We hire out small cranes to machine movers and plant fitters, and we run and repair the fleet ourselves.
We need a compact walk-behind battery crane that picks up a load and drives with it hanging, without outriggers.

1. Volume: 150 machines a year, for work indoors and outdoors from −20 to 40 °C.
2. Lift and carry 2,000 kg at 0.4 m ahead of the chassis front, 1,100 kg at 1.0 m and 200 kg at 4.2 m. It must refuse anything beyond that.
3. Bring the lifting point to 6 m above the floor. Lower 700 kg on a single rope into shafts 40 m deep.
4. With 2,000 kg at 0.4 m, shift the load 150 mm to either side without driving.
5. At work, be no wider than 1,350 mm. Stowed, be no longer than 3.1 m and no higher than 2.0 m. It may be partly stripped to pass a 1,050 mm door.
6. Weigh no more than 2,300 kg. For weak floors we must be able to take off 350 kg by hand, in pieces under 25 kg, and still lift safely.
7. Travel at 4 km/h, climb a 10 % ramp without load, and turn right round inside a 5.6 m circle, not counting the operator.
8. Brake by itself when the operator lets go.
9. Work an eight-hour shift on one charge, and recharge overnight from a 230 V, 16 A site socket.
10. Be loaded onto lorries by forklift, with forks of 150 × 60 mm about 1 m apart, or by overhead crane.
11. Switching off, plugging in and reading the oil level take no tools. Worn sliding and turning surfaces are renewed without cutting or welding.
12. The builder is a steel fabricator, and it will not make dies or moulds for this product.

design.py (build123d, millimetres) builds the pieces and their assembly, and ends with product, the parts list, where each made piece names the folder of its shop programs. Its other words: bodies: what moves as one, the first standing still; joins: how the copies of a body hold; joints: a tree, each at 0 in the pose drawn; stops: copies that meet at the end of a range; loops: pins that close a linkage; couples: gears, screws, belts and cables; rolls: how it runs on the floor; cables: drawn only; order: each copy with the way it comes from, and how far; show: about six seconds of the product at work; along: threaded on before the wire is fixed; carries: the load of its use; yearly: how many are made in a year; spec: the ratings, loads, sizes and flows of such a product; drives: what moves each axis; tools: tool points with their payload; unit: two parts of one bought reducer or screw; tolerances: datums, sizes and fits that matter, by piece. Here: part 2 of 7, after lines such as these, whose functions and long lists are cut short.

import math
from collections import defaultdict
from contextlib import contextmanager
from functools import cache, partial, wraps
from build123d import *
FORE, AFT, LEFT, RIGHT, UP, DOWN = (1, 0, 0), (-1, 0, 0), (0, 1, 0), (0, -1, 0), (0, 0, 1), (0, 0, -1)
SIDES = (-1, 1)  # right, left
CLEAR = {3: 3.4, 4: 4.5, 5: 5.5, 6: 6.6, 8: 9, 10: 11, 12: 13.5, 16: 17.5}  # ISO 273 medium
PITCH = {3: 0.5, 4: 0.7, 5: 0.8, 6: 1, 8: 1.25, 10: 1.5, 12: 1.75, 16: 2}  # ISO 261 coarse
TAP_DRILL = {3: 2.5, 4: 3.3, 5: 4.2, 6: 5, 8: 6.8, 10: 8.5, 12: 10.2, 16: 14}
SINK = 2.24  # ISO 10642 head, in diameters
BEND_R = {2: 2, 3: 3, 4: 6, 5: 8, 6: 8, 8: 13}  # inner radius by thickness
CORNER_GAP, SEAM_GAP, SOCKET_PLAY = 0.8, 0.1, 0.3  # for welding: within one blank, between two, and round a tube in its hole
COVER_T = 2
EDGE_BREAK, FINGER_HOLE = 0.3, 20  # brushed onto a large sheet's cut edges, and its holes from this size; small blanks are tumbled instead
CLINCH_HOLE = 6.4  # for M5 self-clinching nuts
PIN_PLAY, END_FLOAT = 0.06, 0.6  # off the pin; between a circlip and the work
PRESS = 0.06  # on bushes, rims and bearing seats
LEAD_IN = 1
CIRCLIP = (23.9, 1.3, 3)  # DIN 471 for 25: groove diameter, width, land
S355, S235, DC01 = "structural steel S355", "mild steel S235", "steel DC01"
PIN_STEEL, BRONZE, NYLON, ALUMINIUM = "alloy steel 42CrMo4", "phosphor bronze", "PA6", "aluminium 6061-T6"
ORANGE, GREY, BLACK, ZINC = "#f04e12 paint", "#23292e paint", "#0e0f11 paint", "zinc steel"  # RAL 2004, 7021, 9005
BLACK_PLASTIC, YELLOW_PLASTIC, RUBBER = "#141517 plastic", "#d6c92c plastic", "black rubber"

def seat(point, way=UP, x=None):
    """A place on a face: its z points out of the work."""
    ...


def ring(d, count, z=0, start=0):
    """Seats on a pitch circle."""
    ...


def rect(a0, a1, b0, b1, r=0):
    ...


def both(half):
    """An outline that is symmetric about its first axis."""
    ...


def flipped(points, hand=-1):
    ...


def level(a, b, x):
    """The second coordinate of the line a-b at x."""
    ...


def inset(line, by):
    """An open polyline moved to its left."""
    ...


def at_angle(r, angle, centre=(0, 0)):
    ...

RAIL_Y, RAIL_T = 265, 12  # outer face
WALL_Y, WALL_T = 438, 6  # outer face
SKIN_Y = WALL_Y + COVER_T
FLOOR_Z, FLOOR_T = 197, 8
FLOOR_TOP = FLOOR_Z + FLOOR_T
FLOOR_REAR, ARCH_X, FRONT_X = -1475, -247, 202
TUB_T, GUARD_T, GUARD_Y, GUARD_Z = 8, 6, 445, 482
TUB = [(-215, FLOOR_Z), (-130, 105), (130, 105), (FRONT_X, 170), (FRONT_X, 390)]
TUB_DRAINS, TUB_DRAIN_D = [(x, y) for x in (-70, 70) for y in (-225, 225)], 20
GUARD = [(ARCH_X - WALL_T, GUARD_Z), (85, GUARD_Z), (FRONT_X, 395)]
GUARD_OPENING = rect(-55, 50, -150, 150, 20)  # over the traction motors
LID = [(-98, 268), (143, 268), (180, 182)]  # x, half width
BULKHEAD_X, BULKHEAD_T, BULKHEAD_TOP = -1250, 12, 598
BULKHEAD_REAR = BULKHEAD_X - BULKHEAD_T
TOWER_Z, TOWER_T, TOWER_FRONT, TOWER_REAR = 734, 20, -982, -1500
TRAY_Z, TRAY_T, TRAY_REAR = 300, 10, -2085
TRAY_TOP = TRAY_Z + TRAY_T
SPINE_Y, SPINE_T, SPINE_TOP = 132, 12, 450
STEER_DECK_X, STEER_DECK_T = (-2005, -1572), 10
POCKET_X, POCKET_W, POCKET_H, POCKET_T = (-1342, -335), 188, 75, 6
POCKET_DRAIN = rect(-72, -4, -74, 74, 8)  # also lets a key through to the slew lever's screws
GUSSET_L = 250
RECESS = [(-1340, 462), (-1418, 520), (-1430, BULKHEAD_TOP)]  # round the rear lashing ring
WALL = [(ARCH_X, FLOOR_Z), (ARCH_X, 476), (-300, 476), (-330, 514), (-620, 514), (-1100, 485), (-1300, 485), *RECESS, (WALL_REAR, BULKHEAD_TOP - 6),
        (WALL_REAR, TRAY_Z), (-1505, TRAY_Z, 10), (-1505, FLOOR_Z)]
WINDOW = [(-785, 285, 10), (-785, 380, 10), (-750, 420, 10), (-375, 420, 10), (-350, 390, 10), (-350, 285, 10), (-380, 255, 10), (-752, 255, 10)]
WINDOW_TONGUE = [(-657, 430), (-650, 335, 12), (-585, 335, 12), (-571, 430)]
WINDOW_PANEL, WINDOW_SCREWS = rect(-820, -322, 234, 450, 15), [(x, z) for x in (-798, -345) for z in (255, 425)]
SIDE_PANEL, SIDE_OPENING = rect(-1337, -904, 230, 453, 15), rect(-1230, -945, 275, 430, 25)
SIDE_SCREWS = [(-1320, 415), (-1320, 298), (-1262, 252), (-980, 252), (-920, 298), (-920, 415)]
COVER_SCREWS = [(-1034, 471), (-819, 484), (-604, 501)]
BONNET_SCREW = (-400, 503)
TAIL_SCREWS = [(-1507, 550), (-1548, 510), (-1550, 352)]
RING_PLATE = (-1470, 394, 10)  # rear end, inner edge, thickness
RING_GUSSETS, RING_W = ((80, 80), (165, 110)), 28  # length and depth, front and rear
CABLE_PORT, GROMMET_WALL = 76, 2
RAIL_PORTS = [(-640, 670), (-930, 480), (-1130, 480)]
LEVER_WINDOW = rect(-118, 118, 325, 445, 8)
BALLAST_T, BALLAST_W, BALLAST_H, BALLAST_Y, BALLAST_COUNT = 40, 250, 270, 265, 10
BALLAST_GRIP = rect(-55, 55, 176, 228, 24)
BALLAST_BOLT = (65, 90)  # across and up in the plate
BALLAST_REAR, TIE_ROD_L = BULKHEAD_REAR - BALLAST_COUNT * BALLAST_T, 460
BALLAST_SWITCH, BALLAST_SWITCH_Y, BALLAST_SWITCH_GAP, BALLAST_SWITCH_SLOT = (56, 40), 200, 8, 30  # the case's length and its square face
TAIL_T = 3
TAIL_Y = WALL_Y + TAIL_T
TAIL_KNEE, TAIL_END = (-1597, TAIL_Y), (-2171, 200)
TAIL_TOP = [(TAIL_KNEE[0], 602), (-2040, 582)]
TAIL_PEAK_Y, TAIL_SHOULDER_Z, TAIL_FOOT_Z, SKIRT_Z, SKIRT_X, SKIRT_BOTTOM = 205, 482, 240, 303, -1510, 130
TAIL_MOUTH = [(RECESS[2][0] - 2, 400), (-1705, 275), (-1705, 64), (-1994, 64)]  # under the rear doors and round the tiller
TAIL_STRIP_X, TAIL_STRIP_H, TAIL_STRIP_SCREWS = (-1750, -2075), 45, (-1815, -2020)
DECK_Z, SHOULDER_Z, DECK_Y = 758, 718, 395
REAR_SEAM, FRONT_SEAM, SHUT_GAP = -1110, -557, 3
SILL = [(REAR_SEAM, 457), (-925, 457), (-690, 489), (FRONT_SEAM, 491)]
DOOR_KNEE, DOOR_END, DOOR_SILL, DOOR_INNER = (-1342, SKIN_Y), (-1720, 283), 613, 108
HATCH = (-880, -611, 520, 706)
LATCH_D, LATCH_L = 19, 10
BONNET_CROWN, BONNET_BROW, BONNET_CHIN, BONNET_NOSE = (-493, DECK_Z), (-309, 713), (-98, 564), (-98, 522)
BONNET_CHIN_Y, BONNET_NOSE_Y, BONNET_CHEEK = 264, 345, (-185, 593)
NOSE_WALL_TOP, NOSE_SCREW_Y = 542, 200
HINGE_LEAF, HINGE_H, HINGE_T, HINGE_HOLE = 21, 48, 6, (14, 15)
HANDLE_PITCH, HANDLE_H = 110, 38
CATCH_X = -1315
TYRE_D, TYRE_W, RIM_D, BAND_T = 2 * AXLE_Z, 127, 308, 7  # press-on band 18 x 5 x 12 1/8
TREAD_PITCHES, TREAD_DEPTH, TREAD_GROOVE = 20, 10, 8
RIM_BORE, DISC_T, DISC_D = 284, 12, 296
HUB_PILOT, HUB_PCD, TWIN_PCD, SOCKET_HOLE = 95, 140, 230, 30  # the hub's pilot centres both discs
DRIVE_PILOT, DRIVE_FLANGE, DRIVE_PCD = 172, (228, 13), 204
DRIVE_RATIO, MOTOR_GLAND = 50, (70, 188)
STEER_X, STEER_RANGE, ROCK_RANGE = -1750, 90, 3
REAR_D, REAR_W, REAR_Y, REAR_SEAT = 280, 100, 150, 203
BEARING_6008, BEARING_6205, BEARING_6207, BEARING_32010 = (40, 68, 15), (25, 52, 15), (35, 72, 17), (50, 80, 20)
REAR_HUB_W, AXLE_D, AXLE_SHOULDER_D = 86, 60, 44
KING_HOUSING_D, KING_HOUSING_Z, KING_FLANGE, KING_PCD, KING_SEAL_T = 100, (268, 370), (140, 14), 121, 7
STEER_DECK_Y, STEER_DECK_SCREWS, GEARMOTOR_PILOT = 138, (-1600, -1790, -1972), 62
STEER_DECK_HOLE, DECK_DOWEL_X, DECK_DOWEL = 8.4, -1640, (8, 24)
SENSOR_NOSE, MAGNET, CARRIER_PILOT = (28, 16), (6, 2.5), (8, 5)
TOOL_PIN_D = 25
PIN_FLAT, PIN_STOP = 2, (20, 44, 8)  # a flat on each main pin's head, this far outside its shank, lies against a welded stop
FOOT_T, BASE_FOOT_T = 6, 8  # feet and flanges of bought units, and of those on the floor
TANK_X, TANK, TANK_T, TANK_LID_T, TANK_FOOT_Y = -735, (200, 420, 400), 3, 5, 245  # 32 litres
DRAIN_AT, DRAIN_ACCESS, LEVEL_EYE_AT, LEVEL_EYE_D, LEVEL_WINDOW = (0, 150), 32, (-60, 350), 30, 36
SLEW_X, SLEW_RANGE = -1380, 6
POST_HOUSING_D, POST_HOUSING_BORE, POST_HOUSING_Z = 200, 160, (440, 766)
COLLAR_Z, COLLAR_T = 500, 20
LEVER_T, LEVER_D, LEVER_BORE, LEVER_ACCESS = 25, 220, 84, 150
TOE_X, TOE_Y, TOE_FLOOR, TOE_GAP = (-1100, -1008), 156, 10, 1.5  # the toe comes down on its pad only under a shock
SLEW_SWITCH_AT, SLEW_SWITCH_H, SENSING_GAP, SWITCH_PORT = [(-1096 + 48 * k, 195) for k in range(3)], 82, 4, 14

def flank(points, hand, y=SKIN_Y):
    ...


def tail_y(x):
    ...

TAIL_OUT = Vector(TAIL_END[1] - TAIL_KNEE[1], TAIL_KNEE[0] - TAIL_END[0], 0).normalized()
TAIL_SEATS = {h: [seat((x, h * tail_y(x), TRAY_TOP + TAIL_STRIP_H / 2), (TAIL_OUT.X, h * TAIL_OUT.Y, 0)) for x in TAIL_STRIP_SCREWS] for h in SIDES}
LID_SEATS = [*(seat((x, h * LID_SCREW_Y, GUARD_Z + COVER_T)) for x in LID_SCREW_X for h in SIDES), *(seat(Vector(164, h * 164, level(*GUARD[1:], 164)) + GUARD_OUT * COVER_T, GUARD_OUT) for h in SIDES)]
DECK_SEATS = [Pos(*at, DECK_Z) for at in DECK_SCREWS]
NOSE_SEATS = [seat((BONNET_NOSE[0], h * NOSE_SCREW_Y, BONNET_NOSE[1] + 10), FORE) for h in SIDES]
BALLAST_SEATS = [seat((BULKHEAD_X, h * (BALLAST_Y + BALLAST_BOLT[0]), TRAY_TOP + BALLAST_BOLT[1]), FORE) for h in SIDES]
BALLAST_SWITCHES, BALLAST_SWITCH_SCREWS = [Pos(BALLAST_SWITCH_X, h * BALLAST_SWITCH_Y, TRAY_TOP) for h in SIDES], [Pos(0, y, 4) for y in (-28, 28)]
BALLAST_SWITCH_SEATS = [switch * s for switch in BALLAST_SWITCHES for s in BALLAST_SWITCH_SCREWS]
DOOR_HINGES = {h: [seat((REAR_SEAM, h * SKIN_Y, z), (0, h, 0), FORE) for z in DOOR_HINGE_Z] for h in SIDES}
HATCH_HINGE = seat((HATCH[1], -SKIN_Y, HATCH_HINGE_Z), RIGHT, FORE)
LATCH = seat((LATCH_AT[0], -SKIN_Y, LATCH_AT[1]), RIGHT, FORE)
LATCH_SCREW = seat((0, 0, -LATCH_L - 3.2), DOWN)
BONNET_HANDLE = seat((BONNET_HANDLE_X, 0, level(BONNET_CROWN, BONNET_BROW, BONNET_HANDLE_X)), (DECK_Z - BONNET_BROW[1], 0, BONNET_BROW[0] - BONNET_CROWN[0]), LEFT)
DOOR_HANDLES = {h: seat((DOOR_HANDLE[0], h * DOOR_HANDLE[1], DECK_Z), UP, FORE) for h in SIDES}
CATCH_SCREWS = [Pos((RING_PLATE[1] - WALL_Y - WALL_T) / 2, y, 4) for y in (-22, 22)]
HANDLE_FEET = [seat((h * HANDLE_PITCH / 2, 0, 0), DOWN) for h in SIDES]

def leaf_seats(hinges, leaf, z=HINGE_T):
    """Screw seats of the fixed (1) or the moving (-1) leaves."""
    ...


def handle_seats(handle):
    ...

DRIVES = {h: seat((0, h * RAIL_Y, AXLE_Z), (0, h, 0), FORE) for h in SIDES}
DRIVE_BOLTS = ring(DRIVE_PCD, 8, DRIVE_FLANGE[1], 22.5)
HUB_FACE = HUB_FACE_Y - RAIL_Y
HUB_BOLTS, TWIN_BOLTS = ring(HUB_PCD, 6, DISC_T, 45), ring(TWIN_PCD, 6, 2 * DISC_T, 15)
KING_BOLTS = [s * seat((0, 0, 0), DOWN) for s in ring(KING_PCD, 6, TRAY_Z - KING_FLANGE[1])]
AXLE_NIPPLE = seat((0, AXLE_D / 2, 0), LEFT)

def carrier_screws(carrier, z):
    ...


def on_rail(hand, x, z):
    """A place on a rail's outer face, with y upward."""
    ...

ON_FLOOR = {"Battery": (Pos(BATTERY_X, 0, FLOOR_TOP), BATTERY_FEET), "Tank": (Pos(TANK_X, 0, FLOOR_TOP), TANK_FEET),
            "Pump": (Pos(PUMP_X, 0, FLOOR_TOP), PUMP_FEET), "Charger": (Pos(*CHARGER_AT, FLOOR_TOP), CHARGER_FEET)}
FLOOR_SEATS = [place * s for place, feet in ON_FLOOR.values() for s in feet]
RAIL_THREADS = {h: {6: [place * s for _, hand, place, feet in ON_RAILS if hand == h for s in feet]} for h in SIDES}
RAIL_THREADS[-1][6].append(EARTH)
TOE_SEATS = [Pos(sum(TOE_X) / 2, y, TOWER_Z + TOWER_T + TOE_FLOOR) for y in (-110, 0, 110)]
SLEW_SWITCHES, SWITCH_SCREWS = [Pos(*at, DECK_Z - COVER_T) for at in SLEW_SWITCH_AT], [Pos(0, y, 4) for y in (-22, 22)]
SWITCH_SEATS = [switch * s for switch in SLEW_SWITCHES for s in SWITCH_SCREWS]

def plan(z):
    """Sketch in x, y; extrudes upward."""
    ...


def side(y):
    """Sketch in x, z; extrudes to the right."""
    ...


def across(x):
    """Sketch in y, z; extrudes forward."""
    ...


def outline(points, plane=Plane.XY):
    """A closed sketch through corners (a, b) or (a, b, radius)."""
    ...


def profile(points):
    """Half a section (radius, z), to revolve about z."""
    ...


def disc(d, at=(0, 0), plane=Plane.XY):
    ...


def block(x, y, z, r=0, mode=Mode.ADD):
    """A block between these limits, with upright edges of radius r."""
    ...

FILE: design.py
def rod(d, start, end, mode=Mode.ADD):
    run = Vector(end) - Vector(start)
    extrude(disc(d, plane=Plane(origin=start, z_dir=run)), amount=run.length, mode=mode)


def holes(d, seats, depth, start=0):
    """Holes from start to depth under their seats."""
    with Locations(*(s * Pos(0, 0, -start) for s in seats)):
        Cylinder(d / 2, depth - start, align=(Align.CENTER, Align.CENTER, Align.MAX), mode=Mode.SUBTRACT)


def blind_threads(m, seats, depth):
    holes(m, seats, depth)
    holes(TAP_DRILL[m], seats, depth + 3 * PITCH[m])


def countersunk(m, seats, depth):
    holes(CLEAR[m], seats, depth)
    with Locations(*seats):
        Cone(CLEAR[m] / 2, SINK * m / 2, (SINK * m - CLEAR[m]) / 2, align=(Align.CENTER, Align.CENTER, Align.MAX), mode=Mode.SUBTRACT)


def bent_rod(d, points, r):
    """A round section swept along a bent line."""
    with BuildLine(mode=Mode.PRIVATE) as path:
        FilletPolyline(*points, radius=r)
    sweep(disc(d, plane=Plane(origin=points[0], z_dir=Vector(points[1]) - Vector(points[0]))), path=path.wire())


def strip(section, axis, lo, hi):
    """The facets of a section that runs along x, y or z."""
    at = lambda p, v: (*p[:"xyz".index(axis)], v, *p["xyz".index(axis):2])
    return [[at(a, lo), at(b, lo), at(b, hi), at(a, hi)] for a, b in zip(section, section[1:])]


def folded(facets, t, out, parents=None, beside=()):
    """Sheet of thickness t behind a faceted skin. The first facet looks toward out; each further one is folded off
    its parent (the one before, if none is named). Other shared edges, also those with the facets beside, are welded corners.
    A fold stops short of a corner where three facets meet."""
    skin = [[Vector(p[:3]) for p in f] for f in (*facets, *beside)]
    radii = {tuple(Vector(p[:3])): p[3] for f in facets for p in f if len(p) > 3}
    rims = lambda f: list(zip(f, f[1:] + f[:1]))
    normal = lambda f: sum((a.cross(b) for a, b in rims(f)), Vector()).normalized()
    if normal(skin[0]).dot(Vector(out)) < 0:
        skin[0].reverse()
    done = [0]
    for i in done:
        for j, f in enumerate(skin):
            same, opposite = (any(e[::way] in rims(f) for e in rims(skin[i])) for way in (1, -1))
            if j not in done and (same or opposite):
                skin[j] = f[::-1] if same else f
                done.append(j)
    folds = {frozenset(pair) for pair in enumerate(parents or range(len(facets) - 1), 1)}
    relief = lambda corner: 1.5 * t * (sum(corner in f for f in skin[:len(facets)]) > 2)
    solids, lines = [], {}
    for i, f in enumerate(skin[:len(facets)]):
        n, cuts = normal(f), []
        for a, b in rims(f):
            run = (b - a).normalized()
            j = next((j for j, g in enumerate(skin) if (b, a) in rims(g)), None)
            angle = 0 if j is None else math.atan2(n.cross(normal(skin[j])).dot(run), n.dot(normal(skin[j])))
            slope = math.tan(abs(angle) / 2)
            back = 0 if j is None else (BEND_R[t] + t * (angle > 0)) * slope if frozenset((i, j)) in folds else t * slope + (CORNER_GAP if j < len(facets) else SEAM_GAP) / 2
            cuts.append((a, run, n.cross(run), back, j, angle))
        ends = []
        for (_, _, m0, back0, *_), (a, _, m1, back1, *_) in zip(cuts[-1:] + cuts, cuts):
            c = m0.dot(m1)
            ends.append((a + m0 * back0, a + m1 * back1) if c > 0.9999 else 2 * (a + (m0 * (back0 - c * back1) + m1 * (back1 - c * back0)) / (1 - c * c),))
        plane, corners = Plane(origin=f[0], z_dir=n), []
        for k, (a, run, _, _, j, angle) in enumerate(cuts):
            lines[i, j] = (ends[k][1], ends[(k + 1) % len(f)][0], run, angle, relief(a), relief(f[(k + 1) % len(f)]))
            corners += [(*tuple(plane.to_local_coords(p))[:2], radii.get(tuple(a), 0)) for p in ends[k][:1 + (ends[k][0] != ends[k][1])]]
        solids.append(Solid.extrude(outline(corners, plane), n * -t))
    for i, j in map(sorted, folds):
        (a, b, run, angle, *reliefs), (d, c, *_), n = lines[i, j], lines[j, i], normal(skin[i])
        a, b = a + run * (max(0, (c - a).dot(run)) + reliefs[0]), b + run * (min(0, (d - b).dot(run)) - reliefs[1])
        centre = a - n * (BEND_R[t] + t) if angle > 0 else a + n * BEND_R[t]
        edge = Face(Wire.make_polygon([a, b, b - n * t, a - n * t]))
        solids.append(Solid.revolve(edge, abs(math.degrees(angle)), Axis(centre, run if angle > 0 else -run)))
    return solids[0].fuse(*solids[1:], tol=1e-4).clean()


def cut_edges(sheet, holes_from=FINGER_HOLE):
    """The edges between a sheet's two sides and its cut faces, small holes apart, each with the normals of side and cut at its start."""
    beside, flats = defaultdict(list), sheet.faces().filter_by(GeomType.PLANE).sort_by(SortBy.AREA, reverse=True)
    for face in sheet.faces():
        for edge in face.edges():
            beside[edge].append(face)
    sides, found = [flats[0], next(f for f in flats if f.normal_at().dot(flats[0].normal_at()) < -0.999)], {}
    for face in sides:
        for edge in (e for e in face.edges() if not e.is_closed or round(e.length / math.pi) >= holes_from):
            other = next(f for f in beside[edge] if f != face)
            normal, cut = (f.normal_at(edge @ 0) for f in (face, other))
            if normal.dot(cut) < 0.999:
                found[edge] = normal, cut
            elif other not in sides:
                sides.append(other)
    return found


def brushed(blank, holes_from=FINGER_HOLE):
    """A sheet with its cut edges broken."""
    @wraps(blank)
    def piece():
        sheet = blank()
        with BuildPart() as part:
            add(sheet)
            chamfer(list(cut_edges(part.part, holes_from)), EDGE_BREAK)
        return part.part
    return piece


def burr(edge, normal, cut):
    """The corner that the brush takes off a straight or a round edge."""
    start = edge @ 0
    section = Face(Wire.make_polygon([start + v * EDGE_BREAK for v in (normal - cut * 2, cut - normal * 2, normal + cut)]))
    if edge.geom_type == GeomType.LINE:
        return Solid.extrude(section, edge @ 1 - start)
    return Solid.revolve(section, math.degrees(edge.length / edge.radius), Axis(edge.arc_center, (start - edge.arc_center).cross(edge % 0)))


def facets_brushed(blank):
    """A faceted sheet with its cut edges broken one by one; the break runs out at their corners."""
    @wraps(blank)
    def piece():
        sheet = blank()
        burrs = [burr(edge, *normals) for edge, normals in cut_edges(sheet).items() if edge.length > 1]
        with BuildPart() as part:
            add(sheet)
            add(burrs, mode=Mode.SUBTRACT)
        return part.part
    return piece


# ---- The bill of materials ----
PIECES = {}


def title(function):
    words = function.__name__.split("_")[1:]
    return " ".join([words[0].capitalize(), *(w.capitalize() if w[0] == "m" and w[1].isdigit() else w for w in words[1:])])


def made(material, finish, **more):
    def enter(function):
        PIECES[title(function)] = {"folder": function.__name__.removeprefix("make_"), "material": material, "finish": finish, **more}
        return cache(function)
    return enter


def bought(name, finish=None, grams=None, material="steel", **more):
    def enter(function):
        PIECES[title(function)] = {"bought": name, **({"finish": finish} if finish else {}), **({"grams": grams, "material": material} if grams else {}), **more}
        return cache(function)
    return enter


def thread(male, d, pitch, low, high):
    return [{"male": male, "d": d, "pitch": pitch, "from": [0, 0, low], "to": [0, 0, high]}]


def tapped(m, seats, depth):
    """The tapped holes of a bought unit."""
    return [{"male": False, "d": m, "pitch": PITCH[m], "from": s.position, "to": (s * Pos(0, 0, -depth)).position} for s in seats]


# ---- Standard parts, pins and sleeves ----
def screw(kind, m, length):
    tip = [(0, -length), (m / 2 - 0.1 * m, -length), (m / 2, 0.1 * m - length)]
    with BuildPart() as part:
        if kind == "hex":
            flats, high = {8: (13, 5.3), 12: (18, 7.5), 16: (24, 10)}[m]
            revolve(profile([*tip, (m / 2, 0), (0, 0)]), Axis.Z)
            extrude(outline([at_angle(flats / math.sqrt(3), a) for a in range(0, 360, 60)]), amount=high)
            return part.part
        if kind == "button":
            d, high = {5: 9.5, 6: 10.5, 8: 14}[m], 0.55 * m
            head = [(m / 2, 0), (d / 2, 0), (d / 2, 0.15 * high), (0.45 * d, 0.4 * high), (0.36 * d, 0.75 * high), (0.21 * d, high), (0, high)]
        elif kind == "cap":
            d, high = {3: 5.5, 4: 7, 5: 8.5, 6: 10, 8: 13, 10: 16, 12: 18}[m], m
            head = [(m / 2, 0), (d / 2, 0), (d / 2, 0.9 * m), (0.45 * d, m), (0, m)]
        else:
            high, head = 0, [(m / 2, (1 - SINK) * m / 2), (SINK * m / 2, 0), (0, 0)]
        revolve(profile(tip + head), Axis.Z)
        extrude(outline([at_angle(0.35 * m, a) for a in range(0, 360, 60)], plan(high)), amount=-0.33 * m, mode=Mode.SUBTRACT)
    return part.part


def nut(m, flats, high, collar=0):
    with BuildPart() as part:
        extrude(outline([at_angle(flats / math.sqrt(3), a) for a in range(0, 360, 60)]), amount=high)
        if collar:
            rod(flats - 2, (0, 0, high), (0, 0, high + collar))
        holes(m, [Pos(0, 0, high + collar)], high + collar)
    return part.part


def sleeve(d, bore, length, z=0):
    with BuildPart() as part:
        revolve(profile(rect(bore / 2, d / 2, z, z + length)), Axis.Z)
    return part.part


def headed_pin(d, span, head, m=None, play=PIN_PLAY):
    """A pin whose head bears on z = 0: tapped for an end cap, or else grooved for a circlip."""
    r, (head_d, head_t), (groove_d, groove_w, land) = (d - play) / 2, head, CIRCLIP
    span += 0 if m else END_FLOAT
    length = span if m else span + groove_w + land
    groove = [] if m else [(r, -span), (groove_d / 2, -span), (groove_d / 2, -span - groove_w), (r, -span - groove_w)]
    with BuildPart() as part:
        revolve(profile([(0, head_t), (head_d / 2 - LEAD_IN, head_t), (head_d / 2, head_t - LEAD_IN), (head_d / 2, 0), (r, 0), *groove,
                         (r, LEAD_IN - length), (r - LEAD_IN, -length), (0, -length)]), Axis.Z)
        if m:
            blind_threads(m, [seat((0, 0, -length), DOWN)], 2 * m + 2)
    return part.part


def main_pin(d, span, head):
    """A capped pin whose head has a flat toward +x, so that it stands still and the bush turns on it."""
    with BuildPart() as part:
        add(headed_pin(d, span, head, 12))
        block((d / 2 + PIN_FLAT, head[0]), (-head[0], head[0]), (0, head[1]), mode=Mode.SUBTRACT)
    return part.part


def end_cap(head, m):
    d, t = head
    with BuildPart() as part:
        revolve(profile([(0, 0), (d / 2, 0), (d / 2, t - LEAD_IN), (d / 2 - LEAD_IN, t), (0, t)]), Axis.Z)
        countersunk(m, [Pos(0, 0, t)], t)
    return part.part


def flanged_bush(d, bore, length, flange, mouth_chamfer=LEAD_IN, press=PRESS):
    """Its flange stands on z = 0."""
    (flange_d, flange_t), r, c = flange, (d + press) / 2, LEAD_IN
    with BuildPart() as part:
        revolve(profile([(bore / 2, flange_t - mouth_chamfer), (bore / 2 + mouth_chamfer, flange_t), (flange_d / 2, flange_t), (flange_d / 2, 0), (r, 0), (r, c - length), (r - c, -length), (bore / 2, -length)]), Axis.Z)
    return part.part


def grommet(hole, t, bore):
    """Its flange lies on z = 0, and its lip snaps out behind a plate of thickness t."""
    r = hole / 2
    with BuildPart() as part:
        revolve(profile([(bore / 2, 2.5), (r + 2, 2.5), (r + 3, 0), (r, 0), (r, -t), (r + 1, -t), (r - 1, -t - 2.5), (bore / 2, -t - 2.5)]), Axis.Z)
    return part.part


def bearing_ring(size, outer):
    bore, d, width = size
    split = bore + 0.32 * (d - bore)
    return sleeve(d, split + 0.1, width) if outer else sleeve(split, bore, width)


def ball_race(size, outer):
    bore, d, width = size
    with BuildPart() as part:
        add(bearing_ring(size, outer))
        with Locations((0, 0, width / 2)):
            Torus((bore + 0.32 * (d - bore)) / 2, 0.12 * (d - bore) + 0.05 * outer, mode=Mode.SUBTRACT if outer else Mode.ADD)
    return part.part


# ---- Frame weldment ----
@made(S355, GREY)
@partial(brushed, holes_from=0)  # its tapped holes open to the underside
def make_floor():
    with BuildPart() as part:
        extrude(outline(both([(TUB[0][0], RAIL_Y), (ARCH_X, RAIL_Y), (ARCH_X, WALL_Y - WALL_T), (FLOOR_REAR, WALL_Y - WALL_T)]), plan(FLOOR_Z)), amount=FLOOR_T)
        holes(LEVER_ACCESS, [Pos(SLEW_X, 0, FLOOR_TOP)], FLOOR_T)
        holes(8, FLOOR_SEATS, BASE_FOOT_T + FLOOR_T)
        holes(DRAIN_ACCESS, [ON_FLOOR["Tank"][0] * Pos(*DRAIN_AT)], FLOOR_T)
    return part.part


def rail(hand):
    belly, brow = inset(TUB, TUB_T), inset(GUARD, -GUARD_T)
    edge = [(belly[0][0] - 3, FLOOR_TOP), belly[0], *((*p, BEND_R[TUB_T] + 1) for p in belly[1:4]), (belly[4][0], level(*brow[1:], belly[4][0])), (*brow[1], BEND_R[GUARD_T] + 1),
            (-330, brow[0][1], 40), (-570, TOWER_Z, 30), (BULKHEAD_X, TOWER_Z), (BULKHEAD_X, FLOOR_TOP)]
    with BuildPart() as part:
        extrude(outline(edge, side(hand * (RAIL_Y - RAIL_T / 2))), amount=RAIL_T / 2, both=True)
        holes(DRIVE_PILOT, [DRIVES[hand]], RAIL_T)
        holes(12, [DRIVES[hand] * s for s in DRIVE_BOLTS], DRIVE_FLANGE[1] + RAIL_T)
        holes(CABLE_PORT, flank(RAIL_PORTS, hand, RAIL_Y), RAIL_T)
        for m, seats in RAIL_THREADS[hand].items():
            holes(m, seats, FOOT_T + RAIL_T)
        if hand < 0:  # the oil level is read through the charge door
            holes(LEVEL_WINDOW, [on_rail(hand, TANK_X + LEVEL_EYE_AT[0], FLOOR_TOP + LEVEL_EYE_AT[1])], RAIL_T)
    return part.part


@made(S355, GREY)
@brushed
def make_right_rail():
    return rail(-1)


@made(S355, GREY)
@brushed
def make_left_rail():
    return rail(1)


@made(S235, GREY)
@brushed
def make_front_plate():
    with BuildPart() as part:
        add(folded(strip(TUB, "y", -RAIL_Y, RAIL_Y), TUB_T, DOWN))
        holes(TUB_DRAIN_D, [seat((*at, TUB[1][1]), DOWN) for at in TUB_DRAINS], TUB_T)
    return part.part


@made(S355, GREY)
@brushed
def make_bulkhead():
    half = [(FLOOR_TOP, WALL_Y - WALL_T), (BULKHEAD_TOP, WALL_Y - WALL_T), (BULKHEAD_TOP, RAIL_Y + 40, 20), (TOWER_Z, RAIL_Y)]
    with BuildPart() as part:
        extrude(outline([(y, z, *r) for z, y, *r in both(half)], across(BULKHEAD_REAR)), amount=BULKHEAD_T)
        extrude(outline(LEVER_WINDOW, across(BULKHEAD_REAR)), amount=BULKHEAD_T, mode=Mode.SUBTRACT)
        holes(CLEAR[16], BALLAST_SEATS, BULKHEAD_T)
        holes(24, [seat((BULKHEAD_X, h * (WALL_Y - WALL_T), SIDE_SCREWS[2][1]), FORE) for h in SIDES], BULKHEAD_T)  # room for a panel screw's tip
    return part.part


@made(S355, GREY)
@brushed
def make_rear_tray():
    edge = lambda x: tail_y(x) - TAIL_T - 2
    with BuildPart() as part:
        extrude(outline(both([(BULKHEAD_REAR, WALL_Y - WALL_T), (TAIL_KNEE[0] - 10, WALL_Y - WALL_T), (TRAY_REAR, edge(TRAY_REAR), 10)]), plan(TRAY_Z)), amount=TRAY_T)
        holes(LEVER_ACCESS, [Pos(SLEW_X, 0, TRAY_TOP)], TRAY_T)
        holes(KING_HOUSING_D + 0.3, [Pos(STEER_X, 0, TRAY_TOP)], TRAY_T)
        holes(10, [Pos(STEER_X, 0, 0) * s for s in KING_BOLTS], KING_FLANGE[1] + TRAY_T)
        holes(5, BALLAST_SWITCH_SEATS, 4 + TRAY_T)
    return part.part


@made(S355, GREY)
@brushed
def make_spine():
    edge = [(BULKHEAD_REAR, TRAY_TOP), (BULKHEAD_REAR, TOWER_Z), (TOWER_REAR, TOWER_Z), (STEER_DECK_X[1] + 22, SPINE_TOP, 15), (STEER_DECK_X[0], SPINE_TOP), (STEER_DECK_X[0], TRAY_TOP)]
    with BuildPart() as part:
        extrude(outline(edge, side(0)), amount=SPINE_T / 2, both=True)
        blind_threads(6, [Pos(x, 0, SPINE_TOP) for x in STEER_DECK_SCREWS], 13)
        holes(DECK_DOWEL[0], [Pos(DECK_DOWEL_X, 0, SPINE_TOP)], DECK_DOWEL[1] - STEER_DECK_T + 2)
    return part.part


@made(S355, GREY)
@brushed
def make_tower_plate():
    with BuildPart() as part:
        extrude(outline(both([(TOWER_FRONT, RAIL_Y), (BULKHEAD_REAR, RAIL_Y), (BULKHEAD_REAR, SPINE_Y, 8), (TOWER_REAR, SPINE_Y)]), plan(TOWER_Z)), amount=TOWER_T)
        holes(POST_HOUSING_D + SOCKET_PLAY, [Pos(SLEW_X, 0, TOWER_Z + TOWER_T)], TOWER_T)
        holes(6, TOE_SEATS, TOE_FLOOR + TOWER_T)
        deck_holes(6, 5)
    return part.part


def deck_holes(screw_d, switch_screw_d):
    """For the screws round the toe pad, and for the slew switches and their leads."""
    for d, seats in ((screw_d, DECK_SEATS), (switch_screw_d, SWITCH_SEATS), (SWITCH_PORT, SLEW_SWITCHES)):
        holes(d, seats, DECK_Z - TOWER_Z + 4)


def toe_notch():
    extrude(outline(rect(REAR_SEAM - 20, TOE_X[1] + 3, -TOE_Y - 3, TOE_Y + 3, 12), plan(DECK_Z)), amount=-2 * COVER_T, mode=Mode.SUBTRACT)


@made(DC01, GREY)
def make_deck_packer():
    # The middle cover is screwed down on it; the rear doors swing clear of the tower beside it
    with BuildPart() as part:
        extrude(outline(rect(REAR_SEAM + SHUT_GAP / 2, TOWER_FRONT, -200, 256, 4), plan(TOWER_Z + TOWER_T)), amount=COVER_T)
        toe_notch()
        deck_holes(CLEAR[6], CLEAR[5])
    return part.part


@made(S355, GREY)
def make_post_collar():
    with BuildPart() as part:
        extrude(outline(rect(TOWER_REAR - SLEW_X, BULKHEAD_REAR - SLEW_X, SPINE_T - SPINE_Y, SPINE_Y - SPINE_T)), amount=COLLAR_T)
        holes(POST_HOUSING_D + SOCKET_PLAY, [Pos(0, 0, COLLAR_T)], COLLAR_T)
    return part.part


@made(S355, GREY)
@brushed
def make_side_wall():
    with BuildPart() as part:
        extrude(outline(WALL, side(0)), amount=WALL_T / 2, both=True)
        for opening in (WINDOW, SIDE_OPENING):
            extrude(outline(opening, side(0)), amount=WALL_T, both=True, mode=Mode.SUBTRACT)
        holes(6, flank([*WINDOW_SCREWS, *SIDE_SCREWS, *TAIL_SCREWS, *COVER_SCREWS, BONNET_SCREW], 1, WALL_T), 2 * WALL_T)
    return part.part


@made(S235, GREY)
def make_arch_plate():
    with BuildPart() as part:
        extrude(outline(rect(0, WALL_Y - WALL_T - RAIL_Y, 0, GUARD_Z - GUARD_T - FLOOR_TOP), across(0)), amount=-WALL_T)
    return part.part


@made(S235, GREY)
@brushed
def make_fork_pocket():
    w, y = POCKET_W / 2, WALL_Y - WALL_T
    with BuildPart() as part:
        add(folded(strip([(-w, 0), (-w, -POCKET_H), (w, -POCKET_H), (w, 0)], "y", -y, y), POCKET_T, AFT))
        extrude(outline(POCKET_DRAIN, plan(-POCKET_H)), amount=POCKET_T, mode=Mode.SUBTRACT)
    return part.part


@made(S235, GREY)
def make_pocket_gusset():
    with BuildPart() as part:
        extrude(outline([(0, 0), (GUSSET_L, 0), (GUSSET_L, -4), (0, 4 - POCKET_H)], side(0)), amount=WALL_T / 2, both=True)
    return part.part


@made(S235, GREY)
@brushed
def make_mudguard():
    top, slope = strip(GUARD, "y", -GUARD_Y, GUARD_Y)
    with BuildPart() as part:
        add(folded([top, [(*p, 85) if p[0] == FRONT_X else p for p in slope]], GUARD_T, UP))
        extrude(outline(GUARD_OPENING, plan(GUARD_Z)), amount=-GUARD_T, mode=Mode.SUBTRACT)
        holes(6, LID_SEATS, COVER_T + GUARD_T + 1)
    return part.part


@made(S235, GREY)
@brushed
def make_nose_wall():
    line = inset(both([(BONNET_CHEEK[0], SKIN_Y), (BONNET_NOSE[0], BONNET_NOSE_Y)]), -COVER_T)
    start = line[0][0] + 4, level(line[0], line[1], line[0][0] + 4)
    with BuildPart() as part:
        right, _, left = strip(both([start, line[1]]), "z", GUARD_Z, BONNET_NOSE[1] - 4)
        (x, y), lip = line[1], NOSE_SCREW_Y + 25
        add(folded([right, both([(x, y, GUARD_Z), (x, y, BONNET_NOSE[1] - 4), (x, lip + 20, BONNET_NOSE[1] - 4), (x, lip, NOSE_WALL_TOP)]), left], TAIL_T, FORE))
        holes(CLINCH_HOLE, NOSE_SEATS, COVER_T + TAIL_T)
    return part.part


@made(S355, GREY)
def make_ring_plate():
    rear, inner, t = RING_PLATE
    half = (WALL_Y - WALL_T - inner) / 2
    with BuildPart() as part:
        extrude(outline(rect(rear, BULKHEAD_REAR, -half, half)), amount=-t)
        holes(5, [Pos(CATCH_X + s.position.Y, 0, 0) for s in CATCH_SCREWS], t)
    return part.part


@bought("weld-on lashing ring 2 t", "#2b3038 paint", 420, S355)
def make_lashing_ring():
    with BuildPart() as part:
        block((-17, 17), (-RING_W / 2, RING_W / 2), (-30, 0), 4)
        bent_rod(11, [(0, 0, -17), (28, 0, -17), (28, 0, -80), (-28, 0, -80), (-28, 0, -17), (-1, 0, -17)], 22)
    return part.part

def ring_gusset(length, depth):
    with BuildPart() as part:
        extrude(outline([(0, 0), (length, 0), (length, -12), (10, -depth), (0, -depth)], side(0)), amount=WALL_T / 2, both=True)
    return part.part


@made(S355, GREY)
def make_front_ring_gusset():
    return ring_gusset(*RING_GUSSETS[0])


@made(S355, GREY)
def make_rear_ring_gusset():
    return ring_gusset(*RING_GUSSETS[1])


@made(S235, GREY)
def make_gear_guard():
    # Two of them and the deck shut in the steering gears
    with BuildPart() as part:
        extrude(outline(rect(SPINE_T - SPINE_Y, SPINE_Y - SPINE_T, TRAY_TOP, SPINE_TOP - 1), across(0)), amount=TAIL_T / 2, both=True)
    return part.part


@bought("open grommet for a 76 hole in 12 plate", RUBBER, 14, "rubber EPDM")
def make_rail_grommet():
    return grommet(CABLE_PORT, RAIL_T, CABLE_PORT - 2 * GROMMET_WALL)


@made(S235, GREY)
@brushed
def make_tail_strip():
    length = (TAIL_STRIP_X[0] - TAIL_STRIP_X[1]) / TAIL_OUT.Y
    with BuildPart() as part:
        extrude(outline(rect(0, length, -TAIL_STRIP_H / 2, TAIL_STRIP_H / 2)), amount=WALL_T / 2, both=True)
        holes(6, [Pos((TAIL_STRIP_X[0] - x) / TAIL_OUT.Y, 0, WALL_T) for x in TAIL_STRIP_SCREWS], 2 * WALL_T)
    return part.part


@bought("threaded rod DIN 976 M16 x 460, 8.8", ZINC, 620, threads=thread(True, 16, PITCH[16], -TIE_ROD_L / 2, TIE_ROD_L / 2))
def make_ballast_tie_rod():
    with BuildPart() as part:
        extrude(disc(16), amount=TIE_ROD_L / 2, both=True)
    return part.part


@bought("ISO4032 M16", ZINC)
def make_nut_m16():
    return nut(16, 24, 14.8)


@made(S235, GREY)
def make_ballast_plate():
    with BuildPart() as part:
        extrude(outline(rect(-BALLAST_W / 2, BALLAST_W / 2, 0, BALLAST_H, 12), across(0)), amount=BALLAST_T / 2, both=True)
        extrude(outline(BALLAST_GRIP, across(0)), amount=BALLAST_T, both=True, mode=Mode.SUBTRACT)
        holes(CLEAR[16], [seat((BALLAST_T, *BALLAST_BOLT), FORE)], 2 * BALLAST_T)
    return part.part


@bought("inductive safety switch, 40 x 40 face, slotted feet, 15 mm range, assured off at 30 mm, two channels, 24 V", BLACK_PLASTIC, 180, "PBT-GF30")
def make_ballast_switch():
    length, face = BALLAST_SWITCH
    with BuildPart() as part:
        block((-length / 2, length / 2), (-36, 36), (0, 4), 5)
        block((-length / 2, length / 2), (-face / 2, face / 2), (4, 4 + face), 3)
        with BuildSketch():
            with Locations(*((0, s.position.Y) for s in BALLAST_SWITCH_SCREWS)):
                SlotCenterToCenter(BALLAST_SWITCH_SLOT, CLEAR[5])
        extrude(amount=4, mode=Mode.SUBTRACT)
    return part.part


# ---- Tail ----
def tail_facets(hand):
    """Flank and taper of one side, its corner, and the two facets of its skirt."""
    top = lambda x: level(*TAIL_TOP, x)
    (kx, ky), (ex, ey), rx = TAIL_KNEE, TAIL_END, TAIL_MOUTH[0][0]
    knee, waist, shoulder, peak = (kx, ky, top(kx)), (kx, ky, SKIRT_Z), (ex, ey, TAIL_SHOULDER_Z), (TAIL_TOP[1][0], TAIL_PEAK_Y, TAIL_TOP[1][1])
    flat = [(RECESS[0][0], ky, FLOOR_Z), *((x, ky, z) for x, z in RECESS[:2]), (rx, ky, top(rx)), knee, waist, (SKIRT_X, ky, SKIRT_Z), (SKIRT_X, ky, FLOOR_Z)]
    taper = [knee, shoulder, (ex, ey, SKIRT_Z), waist]
    skirt = [[waist, (ex, ey, SKIRT_Z), (ex, ey, TAIL_FOOT_Z), (kx, ky, SKIRT_BOTTOM)], [waist, (kx, ky, SKIRT_BOTTOM), (SKIRT_X, ky, SKIRT_BOTTOM), (SKIRT_X, ky, FLOOR_Z), (SKIRT_X, ky, SKIRT_Z)]]
    return [flipped(f, hand) for f in (flat, taper, [knee, peak, shoulder], *skirt)]


def roof_facets():
    (knee, peak, shoulder), (ex, ey) = tail_facets(1)[2], TAIL_END
    on_top = lambda x, y: (x, y, level(*TAIL_TOP, x))
    top = both([*(on_top(*p) for p in TAIL_MOUTH[::-1]), on_top(TAIL_MOUTH[0][0], TAIL_Y), knee, peak])
    return [top, both([peak, shoulder]), both([shoulder, (ex, ey, SKIRT_Z), (ex, ey, TAIL_FOOT_Z)]), tail_facets(1)[2], tail_facets(-1)[2]]


@made(S235, GREY)
@facets_brushed
def make_tail_roof():
    with BuildPart() as part:
        add(folded(roof_facets(), TAIL_T, UP, (0, 1, 0, 0), [f for h in SIDES for k, f in enumerate(tail_facets(h)) if k != 2]))
    return part.part


def tail_side(hand):
    flat, taper, _, *skirt = tail_facets(hand)
    with BuildPart() as part:
        add(folded([flat, taper], TAIL_T, (0, hand, 0), beside=[*roof_facets(), *skirt]))
        holes(CLEAR[6], [*flank(TAIL_SCREWS, hand, TAIL_Y), *TAIL_SEATS[hand]], TAIL_T + 1, -1)
    return part.part


def tail_skirt(hand):
    flat, taper, _, *skirt = tail_facets(hand)
    with BuildPart() as part:
        add(folded(skirt, TAIL_T, (0, hand, 0), beside=[*roof_facets(), flat, taper]))
    return part.part


@made(S235, GREY)
@facets_brushed
def make_right_tail_side():
    return tail_side(-1)


@made(S235, GREY)
@facets_brushed
def make_left_tail_side():
    return tail_side(1)


@made(S235, GREY)
@facets_brushed
def make_right_tail_skirt():
    return tail_skirt(-1)


@made(S235, GREY)
@facets_brushed
def make_left_tail_skirt():
    return tail_skirt(1)


# ---- Panels and covers ----
@made(DC01, GREY)
@brushed
def make_side_panel():
    with BuildPart() as part:
        extrude(outline(SIDE_PANEL, side(0)), amount=COVER_T / 2, both=True)
        holes(CLEAR[6], flank(SIDE_SCREWS, 1, COVER_T), 2 * COVER_T)
    return part.part


@made(DC01, GREY)
@brushed
def make_window_panel():
    with BuildPart() as part:
        extrude(outline(WINDOW_PANEL, side(0)), amount=COVER_T / 2, both=True)
        extrude(outline(WINDOW, side(0)), amount=COVER_T, both=True, mode=Mode.SUBTRACT)
        extrude(outline(WINDOW_TONGUE, side(0)), amount=COVER_T / 2, both=True)
        holes(CLEAR[6], flank(WINDOW_SCREWS, 1, COVER_T), 2 * COVER_T)
    return part.part


@made(DC01, GREY)
@brushed
def make_motor_lid():
    skin = inset(GUARD, COVER_T)
    rear, crease, front = (*LID[0], skin[0][1], 12), (skin[1][0], LID[0][1], skin[1][1]), [(x, y, level(*skin[1:], x), 12) for x, y in LID[1:]]
    with BuildPart() as part:
        add(folded([both([rear, crease]), both([crease, *front])], COVER_T, UP))
        holes(CLEAR[6], LID_SEATS, COVER_T + 1, -1)
    return part.part


@made(DC01, ORANGE)
@brushed
def make_middle_cover():
    rear, front = REAR_SEAM + SHUT_GAP / 2, FRONT_SEAM - SHUT_GAP / 2
    top, *rest = (strip([(h * y, z) for y, z in line], "x", rear, front)[0] for h, line in
                  [(1, [(-DECK_Y, DECK_Z), (DECK_Y, DECK_Z)]), *((h, [(DECK_Y, DECK_Z), (SKIN_Y, SHOULDER_Z)]) for h in SIDES)])
    flanks = [flipped([(rear, SKIN_Y, SHOULDER_Z), (rear, SKIN_Y, SILL[0][1]), *((x, SKIN_Y, z) for x, z in SILL[1:3]), (front, SKIN_Y, SILL[3][1]), (front, SKIN_Y, SHOULDER_Z)], h) for h in SIDES]
    with BuildPart() as part:
        add(folded([top, *rest, *flanks], COVER_T, UP, (0, 0, 1, 2)))
        toe_notch()
        extrude(outline(rect(*HATCH, 6), side(-WALL_Y)), amount=COVER_T, mode=Mode.SUBTRACT)
        holes(CLEAR[6], [s for h in SIDES for s in flank(COVER_SCREWS, h)], COVER_T)
        holes(CLINCH_HOLE, leaf_seats([*DOOR_HINGES[-1], *DOOR_HINGES[1], HATCH_HINGE], 1, 0), COVER_T)
        extrude(outline(rect(rear - 20, SLEW_SWITCH_AT[-1][0] + 15, TOE_Y - 20, SLEW_SWITCH_AT[-1][1] + 35, 8), plan(DECK_Z)), amount=-COVER_T, mode=Mode.SUBTRACT)
        holes(CLEAR[6], DECK_SEATS, COVER_T)
    return part.part


@made(DC01, ORANGE)
def make_charge_door():
    gap = SHUT_GAP / 2
    with BuildPart() as part:
        extrude(outline(rect(HATCH[0] + gap, HATCH[1] - gap, HATCH[2] + gap, HATCH[3] - gap, 5), side(-WALL_Y)), amount=COVER_T)
        holes(CLINCH_HOLE, leaf_seats([HATCH_HINGE], -1, 0), COVER_T)
        holes(LATCH_D + 0.3, [LATCH], COVER_T)
    return part.part


@made(DC01, ORANGE)
def make_door_stop():
    with BuildPart() as part:
        extrude(outline(rect(-25, 12, -20, 20, 4), side(0)), amount=COVER_T)
    return part.part


def rear_door(hand):
    front, (kx, ky), (ex, ey) = REAR_SEAM - SHUT_GAP / 2, DOOR_KNEE, DOOR_END
    _, crest, corner = inset([(front, ky), DOOR_KNEE, DOOR_END], SKIN_Y - DECK_Y)
    a, b, c = (front, DECK_Y, DECK_Z), (*crest, DECK_Z), (ex, level(crest, corner, ex), DECK_Z)
    d, e, f, middle = (front, ky, SHOULDER_Z), (kx, ky, SHOULDER_Z), (ex, ey, SHOULDER_Z), (ex, SHUT_GAP / 2, DECK_Z)
    top = [a, b, c, middle, (TOWER_REAR, SHUT_GAP / 2, DECK_Z), (TOWER_REAR, DOOR_INNER, DECK_Z, 30), (front, DOOR_INNER, DECK_Z)]
    flat = [d, (front, ky, SILL[0][1]), (kx + 5, ky, SILL[0][1], 8), (kx + 5, ky, DOOR_SILL), (kx, ky, DOOR_SILL), e]
    taper, back = [e, (kx, ky, DOOR_SILL), (ex, ey, DOOR_SILL), f], [c, f, (ex, ey, DOOR_SILL), (ex, SHUT_GAP / 2, DOOR_SILL), middle]
    with BuildPart() as part:
        add(folded([flipped(facet, hand) for facet in (top, [a, d, e, b], [b, e, f, c], flat, taper, back)], COVER_T, UP, (0, 0, 1, 2, 0)))
        holes(CLINCH_HOLE, leaf_seats(DOOR_HINGES[hand], -1, 0), COVER_T)
        holes(CLEAR[6], handle_seats(DOOR_HANDLES[hand]), COVER_T)
    return part.part


@made(DC01, ORANGE)
@facets_brushed
def make_right_rear_door():
    return rear_door(-1)


@made(DC01, ORANGE)
@facets_brushed
def make_left_rear_door():
    return rear_door(1)


def bonnet_facets(hand):
    """The four facets of the bonnet's top, and the seven of one side."""
    rear, drop = FRONT_SEAM + SHUT_GAP / 2, DECK_Z - SHOULDER_Z
    ridge = [(rear, DECK_Y, DECK_Z), (BONNET_CROWN[0], DECK_Y, DECK_Z), (BONNET_BROW[0], DECK_Y, BONNET_BROW[1]), (BONNET_CHIN[0], BONNET_CHIN_Y, BONNET_CHIN[1]), (BONNET_NOSE[0], BONNET_NOSE_Y, BONNET_NOSE[1])]
    fall = (BONNET_CROWN[1] - BONNET_BROW[1]) / (BONNET_BROW[0] - BONNET_CROWN[0])
    crown_x, brow_x = BONNET_CROWN[0] + 40, BONNET_BROW[0] + 20
    belt = [(rear, SKIN_Y, SHOULDER_Z), (crown_x, SKIN_Y, SHOULDER_Z), (brow_x, SKIN_Y, DECK_Z - drop - fall * (brow_x - crown_x)), (BONNET_CHEEK[0], SKIN_Y, BONNET_CHEEK[1])]
    toe = (BONNET_CHEEK[0], SKIN_Y, SILL[3][1])
    flat = [*belt, toe, (rear, SKIN_Y, SILL[3][1])]
    one_side = [flat, [ridge[0], ridge[1], belt[1], belt[0]], [ridge[1], ridge[2], belt[2], belt[1]], [ridge[2], belt[3], belt[2]], [belt[3], ridge[4], toe],
                [belt[3], ridge[3], ridge[4]], [ridge[2], ridge[3], belt[3]]]
    return [both([a, b]) for a, b in zip(ridge, ridge[1:])], [flipped(f, hand) for f in one_side]


@made(DC01, ORANGE)
@facets_brushed
def make_bonnet_top():
    (top, right), (_, left) = bonnet_facets(-1), bonnet_facets(1)
    with BuildPart() as part:
        add(folded([*top, right[6], left[6]], COVER_T, UP, (0, 1, 2, 2, 2), [*right[:6], *left[:6]]))
        holes(CLEAR[6], handle_seats(BONNET_HANDLE), COVER_T)
        holes(CLEAR[5], NOSE_SEATS, COVER_T)
    return part.part


def bonnet_side(hand):
    top, facets = bonnet_facets(hand)
    with BuildPart() as part:
        add(folded(facets[:6], COVER_T, (0, hand, 0), (0, 0, 0, 0, 4), [*top, facets[6]]))
        holes(CLEAR[6], flank([BONNET_SCREW], hand), COVER_T)
    return part.part


@made(DC01, ORANGE)
@facets_brushed
def make_right_bonnet_side():
    return bonnet_side(-1)


@made(DC01, ORANGE)
@facets_brushed
def make_left_bonnet_side():
    return bonnet_side(1)


HINGE = "surface hinge 42 x 48 with 90 degree stop"


@bought(HINGE, BLACK, 30, "zinc")
def make_hinge_fixed_leaf():
    with BuildPart() as part:
        block((HINGE_T + 0.5, HINGE_LEAF), (-HINGE_H / 2, HINGE_H / 2), (0, HINGE_T), 2)
        for h in SIDES:
            rod(2 * HINGE_T - 1, (0, h * 8.2, HINGE_T), (0, h * HINGE_H / 2, HINGE_T))
            block((0, HINGE_T + 3), (h * 8.2, h * HINGE_H / 2), (0, HINGE_T))
        rod(4.9, (0, -10, HINGE_T), (0, 10, HINGE_T))
        extrude(outline([(0, 2 * HINGE_T), (HINGE_T + 0.5, 2 * HINGE_T), (HINGE_T + 0.5, 2), (HINGE_T + 3, 2), (HINGE_T + 3, 2 * HINGE_T + 3), (0, 2 * HINGE_T + 3)], side(0)), amount=7, both=True)
        holes(CLEAR[5], leaf_seats([HERE], 1), HINGE_T)
    return part.part


@bought(HINGE, BLACK, 25, "zinc")
def make_hinge_moving_leaf():
    with BuildPart() as part:
        block((-HINGE_LEAF, -HINGE_T - 0.5), (-HINGE_H / 2, HINGE_H / 2), (0, HINGE_T), 2)
        block((-HINGE_T - 3, -2), (-8, 8), (1, HINGE_T))
        rod(2 * HINGE_T - 1, (0, -8, HINGE_T), (0, 8, HINGE_T))
        rod(5, (0, -8, HINGE_T), (0, 8, HINGE_T), Mode.SUBTRACT)
        holes(CLEAR[5], leaf_seats([HERE], -1), HINGE_T)
    return part.part


CAM_LATCH = "quarter-turn cam latch with wing knob and detent"


@bought(CAM_LATCH, BLACK_PLASTIC, 8, "PA6-GF30", threads=thread(True, LATCH_D, 1, -LATCH_L, 0))
def make_latch_housing():
    with BuildPart() as part:
        revolve(profile([(5, -LATCH_L), (LATCH_D / 2, -LATCH_L), (LATCH_D / 2, 0), (14, 0), (14, 3), (11, 5), (5, 5)]), Axis.Z)
    return part.part


@bought(CAM_LATCH, BLACK_PLASTIC, 40, "zinc", threads=tapped(5, [LATCH_SCREW], 10))
def make_latch_knob():
    with BuildPart() as part:
        revolve(profile([(0, -LATCH_L - 0.2), (4.95, -LATCH_L - 0.2), (4.95, 5.1), (10, 5.1), (10, 14), (0, 14)]), Axis.Z)
        block((-3.5, 3.5), (-3.5, 3.5), (-LATCH_L - 3.2, 0), 1)
        extrude(outline([(-20, 14), (20, 14), (14, 30, 5), (-14, 30, 5)], side(0)), amount=3, both=True)
        holes(5, [LATCH_SCREW], 10)
    return part.part


@bought("panel nut M19 x 1", ZINC, 7, threads=thread(False, LATCH_D, 1, 0, 4))
def make_latch_nut():
    return nut(LATCH_D, 24, 4)


@bought("cranked tongue 45 for quarter-turn latches", ZINC, 20)
def make_latch_tongue():
    back, front = -LATCH_L - 0.2, -COVER_T - 0.2
    with BuildPart() as part:
        extrude(outline([(9, back - 3), (-22, back - 3), (-34, front - 3), (-44, front - 3), (-44, front), (-33, front), (-21, back), (9, back)], side(0)), amount=8, both=True)
        block((-3.55, 3.55), (-3.55, 3.55), (back - 3, back), mode=Mode.SUBTRACT)
    return part.part


@bought("magnetic door catch 120 N", BLACK_PLASTIC, 60, "PA6")
def make_door_catch():
    with BuildPart() as part:
        block((-34, -16), (-30, 30), (0, 4), 4)
        block((-34, 0), (-15, 15), (0, 14), 2)
        holes(CLEAR[5], CATCH_SCREWS, 4)
    return part.part


@bought("bridge handle 110", BLACK_PLASTIC, 45, "PA6-GF30", threads=tapped(6, HANDLE_FEET, 18))
def make_handle():
    w = HANDLE_PITCH / 2
    with BuildPart() as part:
        extrude(outline([(-w - 11, 0), (-w - 8, HANDLE_H, 14), (w + 8, HANDLE_H, 14), (w + 11, 0), (w - 11, 0), (w - 11, HANDLE_H - 11, 6), (11 - w, HANDLE_H - 11, 6), (11 - w, 0)], side(0)), amount=10, both=True)
        holes(6, HANDLE_FEET, 18)
    return part.part


# ---- Front wheels ----
FRONT_TYRE = "press-on solid tyre 18 x 5 x 12 1/8 on its steel band, traction tread"


@bought(FRONT_TYRE, BLACK, 6900)
def make_tyre_band():
    # Sold with a bore 0.4 under its seat; drawn as it lies stretched on the rim
    return sleeve(RIM_D + 2 * BAND_T, RIM_D, TYRE_W, -TYRE_W / 2)


@bought(FRONT_TYRE, RUBBER, 10800, "rubber NR")
def make_front_tyre():
    r, w, pitch = TYRE_D / 2, TYRE_W / 2, 360 / TREAD_PITCHES
    stroke = lambda a, b: (Rot(0, 0, pitch * (a[0] + b[0]) / 2), Vector(0, math.radians(pitch) * r * (b[0] - a[0]), b[1] - a[1]), (a[1] + b[1]) / 2)
    zigzag = [((0, -w - 4), (0, -36)), ((0, -36), (0.3, -9)), ((0.5, w + 4), (0.5, 36)), ((0.5, 36), (0.8, 9)), ((0.3, -9), (0.8, 9)), ((0.8, 9), (1.3, -9))]
    with BuildPart() as part:
        revolve(profile(both([(RIM_D / 2 + BAND_T, w), (RIM_D / 2 + BAND_T + 2, w - 3), (RIM_D / 2 + 22, w), (r - 14, w - 6), (r - 2, w - 15), (r, w - 34)])), Axis.Z)
        for turn, run, z in (stroke(*s) for s in zigzag):
            with Locations(*(Rot(0, 0, k * pitch) * turn * seat((r - TREAD_DEPTH, 0, z), FORE, run) for k in range(TREAD_PITCHES))):
                Box(run.length + 4, TREAD_GROOVE, 2 * TREAD_DEPTH, align=(Align.CENTER, Align.CENTER, Align.MIN), mode=Mode.SUBTRACT)
    return part.part


@made(S355, BLACK)
def make_rim_ring():
    r, w = (RIM_D + PRESS) / 2, TYRE_W / 2
    with BuildPart() as part:
        revolve(profile(both([(RIM_BORE / 2, w), (r - LEAD_IN, w), (r, w - LEAD_IN)])), Axis.Z)
    return part.part


@made(S355, BLACK)
def make_inner_wheel_disc():
    with BuildPart() as part:
        extrude(disc(DISC_D), amount=DISC_T)
        holes(HUB_PILOT + 0.3, [Pos(0, 0, DISC_T)], DISC_T)
        holes(CLEAR[12], HUB_BOLTS, DISC_T)
        holes(12, TWIN_BOLTS, 2 * DISC_T)
    return part.part


@made(S355, BLACK)
def make_outer_wheel_disc():
    with BuildPart() as part:
        extrude(disc(DISC_D), amount=DISC_T)
        holes(HUB_PILOT + 0.3, [Pos(0, 0, DISC_T)], DISC_T)
        holes(SOCKET_HOLE, HUB_BOLTS, DISC_T)
        holes(CLEAR[12], TWIN_BOLTS, 2 * DISC_T)
    return part.part


# The wheel drive, measured outward from the rail's face
WHEEL_DRIVE = "wheel drive: planetary reducer 1:50 on taper rollers, AC motor 24 V 2 kW, spring brake 16 N m, encoder"


@bought(WHEEL_DRIVE, BLACK, 13000, "ductile iron")
def make_reducer_case():
    pilot, (flange_d, flange_t) = DRIVE_PILOT / 2 - 0.15, DRIVE_FLANGE
    with BuildPart() as part:
        revolve(profile([(13, -20), (pilot - 1, -20), (pilot, -19), (pilot, 0), (flange_d / 2, 0), (flange_d / 2, flange_t), (78, flange_t), (75, 145), (45.05, 145), (45.05, 80.1), (60, 80.1), (60, 19.9), (13, 19.9)]), Axis.Z)
        holes(CLEAR[12], DRIVE_BOLTS, flange_t)
    return part.part


@bought(WHEEL_DRIVE, "blackened steel", 9000, PIN_STEEL, threads=tapped(12, ring(HUB_PCD, 6, HUB_FACE, 45), 26))
def make_reducer_hub():
    with BuildPart() as part:
        revolve(profile([(0, 72), (12.6, 72), (12.6, 20), (59.5, 20), (59.5, 80), (45, 80), (45, 149), (87, 149), (87, HUB_FACE), (HUB_PILOT / 2, HUB_FACE), (HUB_PILOT / 2, HUB_FACE + 2 * DISC_T),
                         (38, HUB_FACE + 2 * DISC_T + 3), (0, HUB_FACE + 2 * DISC_T + 3)]), Axis.Z)
        holes(12, ring(HUB_PCD, 6, HUB_FACE, 45), 26)
    return part.part


@bought(WHEEL_DRIVE, ZINC, 60)
def make_hub_cap():
    low = HUB_FACE + 2 * DISC_T + 3
    with BuildPart() as part:
        revolve(profile([(0, low), (38, low), (34, low + 4), (0, low + 6)]), Axis.Z)
    return part.part


@bought(WHEEL_DRIVE, "aluminium", 11000, "aluminium A356")
def make_traction_motor():
    with BuildPart() as part:
        revolve(profile([(12.55, -20), (82, -20), (82, -36), (76, -38), (76, -158), (82, -160), (82, -175), (12.55, -175), (12.55, -150.1), (45.4, -150.1), (45.4, -44.9), (12.55, -44.9)]), Axis.Z)
        with PolarLocations(78.5, 16, 11.25):
            with Locations((0, 0, -98)):
                Box(7, 4, 114)
        rod(22, (-MOTOR_GLAND[0], 0, -175), (-MOTOR_GLAND[0], 0, -MOTOR_GLAND[1] - 11))
    return part.part


@bought(WHEEL_DRIVE, "steel", 5500, "electrical steel M400-50A")
def make_traction_rotor():
    with BuildPart() as part:
        revolve(profile([(0, -236), (12.5, -236), (12.5, -150), (45, -150), (45, -45), (12.5, -45), (12.5, 70), (0, 70)]), Axis.Z)
    return part.part


@bought(WHEEL_DRIVE, ZINC, 2800, "steel")
def make_traction_brake():
    with BuildPart() as part:
        revolve(profile([(12.6, -175), (56, -175), (56, -183), (50, -183), (50, -191), (56, -191), (56, -220), (12.6, -220)]), Axis.Z)
    return part.part


@bought(WHEEL_DRIVE, BLACK_PLASTIC, 150, "PA6-GF30")
def make_traction_encoder():
    with BuildPart() as part:
        revolve(profile([(12.6, -220), (30, -220), (30, -244), (0, -244), (0, -238), (12.6, -238)]), Axis.Z)
    return part.part


# ---- Steering ----
REAR_WHEEL = "solid rubber wheel 280 x 100 on a cast centre"


@bought(REAR_WHEEL, RUBBER, 4200, "rubber NR")
def make_rear_tyre():
    r, w = REAR_D / 2, REAR_W / 2
    with BuildPart() as part:
        revolve(profile(both([(REAR_SEAT / 2, w), (r - 12, w - 2), (r, w - 12)])), Axis.Z)
        with Locations(*(s for h in SIDES for s in ring(REAR_D, 18, h * 32, 15 + 5 * h))):
            Box(14, 7, 44, mode=Mode.SUBTRACT)
    return part.part


@bought(REAR_WHEEL, GREY, 7000, "cast iron")
def make_rear_wheel_centre():
    d, width, w = BEARING_6207[1] - PRESS / 2, BEARING_6207[2], REAR_HUB_W / 2
    with BuildPart() as part:
        revolve(profile(both([(d / 2 - 4, w - width), (d / 2, w - width), (d / 2, w), (46, w), (50, 8), (90, 8), (93, REAR_W / 2), (REAR_SEAT / 2, REAR_W / 2)])), Axis.Z)
    return part.part


@bought("ball bearing 6207-2RS", "steel", 110)
def make_bearing_6207_inner_ring():
    return bearing_ring(BEARING_6207, False)


@bought("ball bearing 6207-2RS", "steel", 180)
def make_bearing_6207_outer_ring():
    return bearing_ring(BEARING_6207, True)


@made(S235, "steel")
def make_wheel_spacer():
    return sleeve(AXLE_SHOULDER_D, BEARING_6207[0] + 1, REAR_HUB_W - 2 * BEARING_6207[2])


@made(PIN_STEEL, ZINC)
def make_rear_axle():
    inner, end, r = REAR_Y - REAR_HUB_W / 2, REAR_Y + REAR_HUB_W / 2 - 0.5, BEARING_6207[0] / 2
    with BuildPart() as part:
        revolve(profile(both([(0, end), (r - LEAD_IN, end), (r, end - LEAD_IN), (r, inner), (AXLE_SHOULDER_D / 2, inner), (AXLE_SHOULDER_D / 2, inner - 12), (AXLE_D / 2, inner - 20)])), Axis.Z)
        rod(TOOL_PIN_D, (-AXLE_D, 0, 0), (AXLE_D, 0, 0), Mode.SUBTRACT)
        holes(6, [AXLE_NIPPLE], AXLE_D / 2)
        blind_threads(12, [seat((0, 0, h * end), (0, 0, h)) for h in SIDES], 26)
    return part.part


def carrier_seat(carrier, end):
    """The pilot hole and the threads for a magnet carrier in a shaft's end."""
    holes(CARRIER_PILOT[0], [end], CARRIER_PILOT[1] + 3)
    blind_threads(carrier[2], [end * s for s in carrier_screws(carrier, 0)], 12)
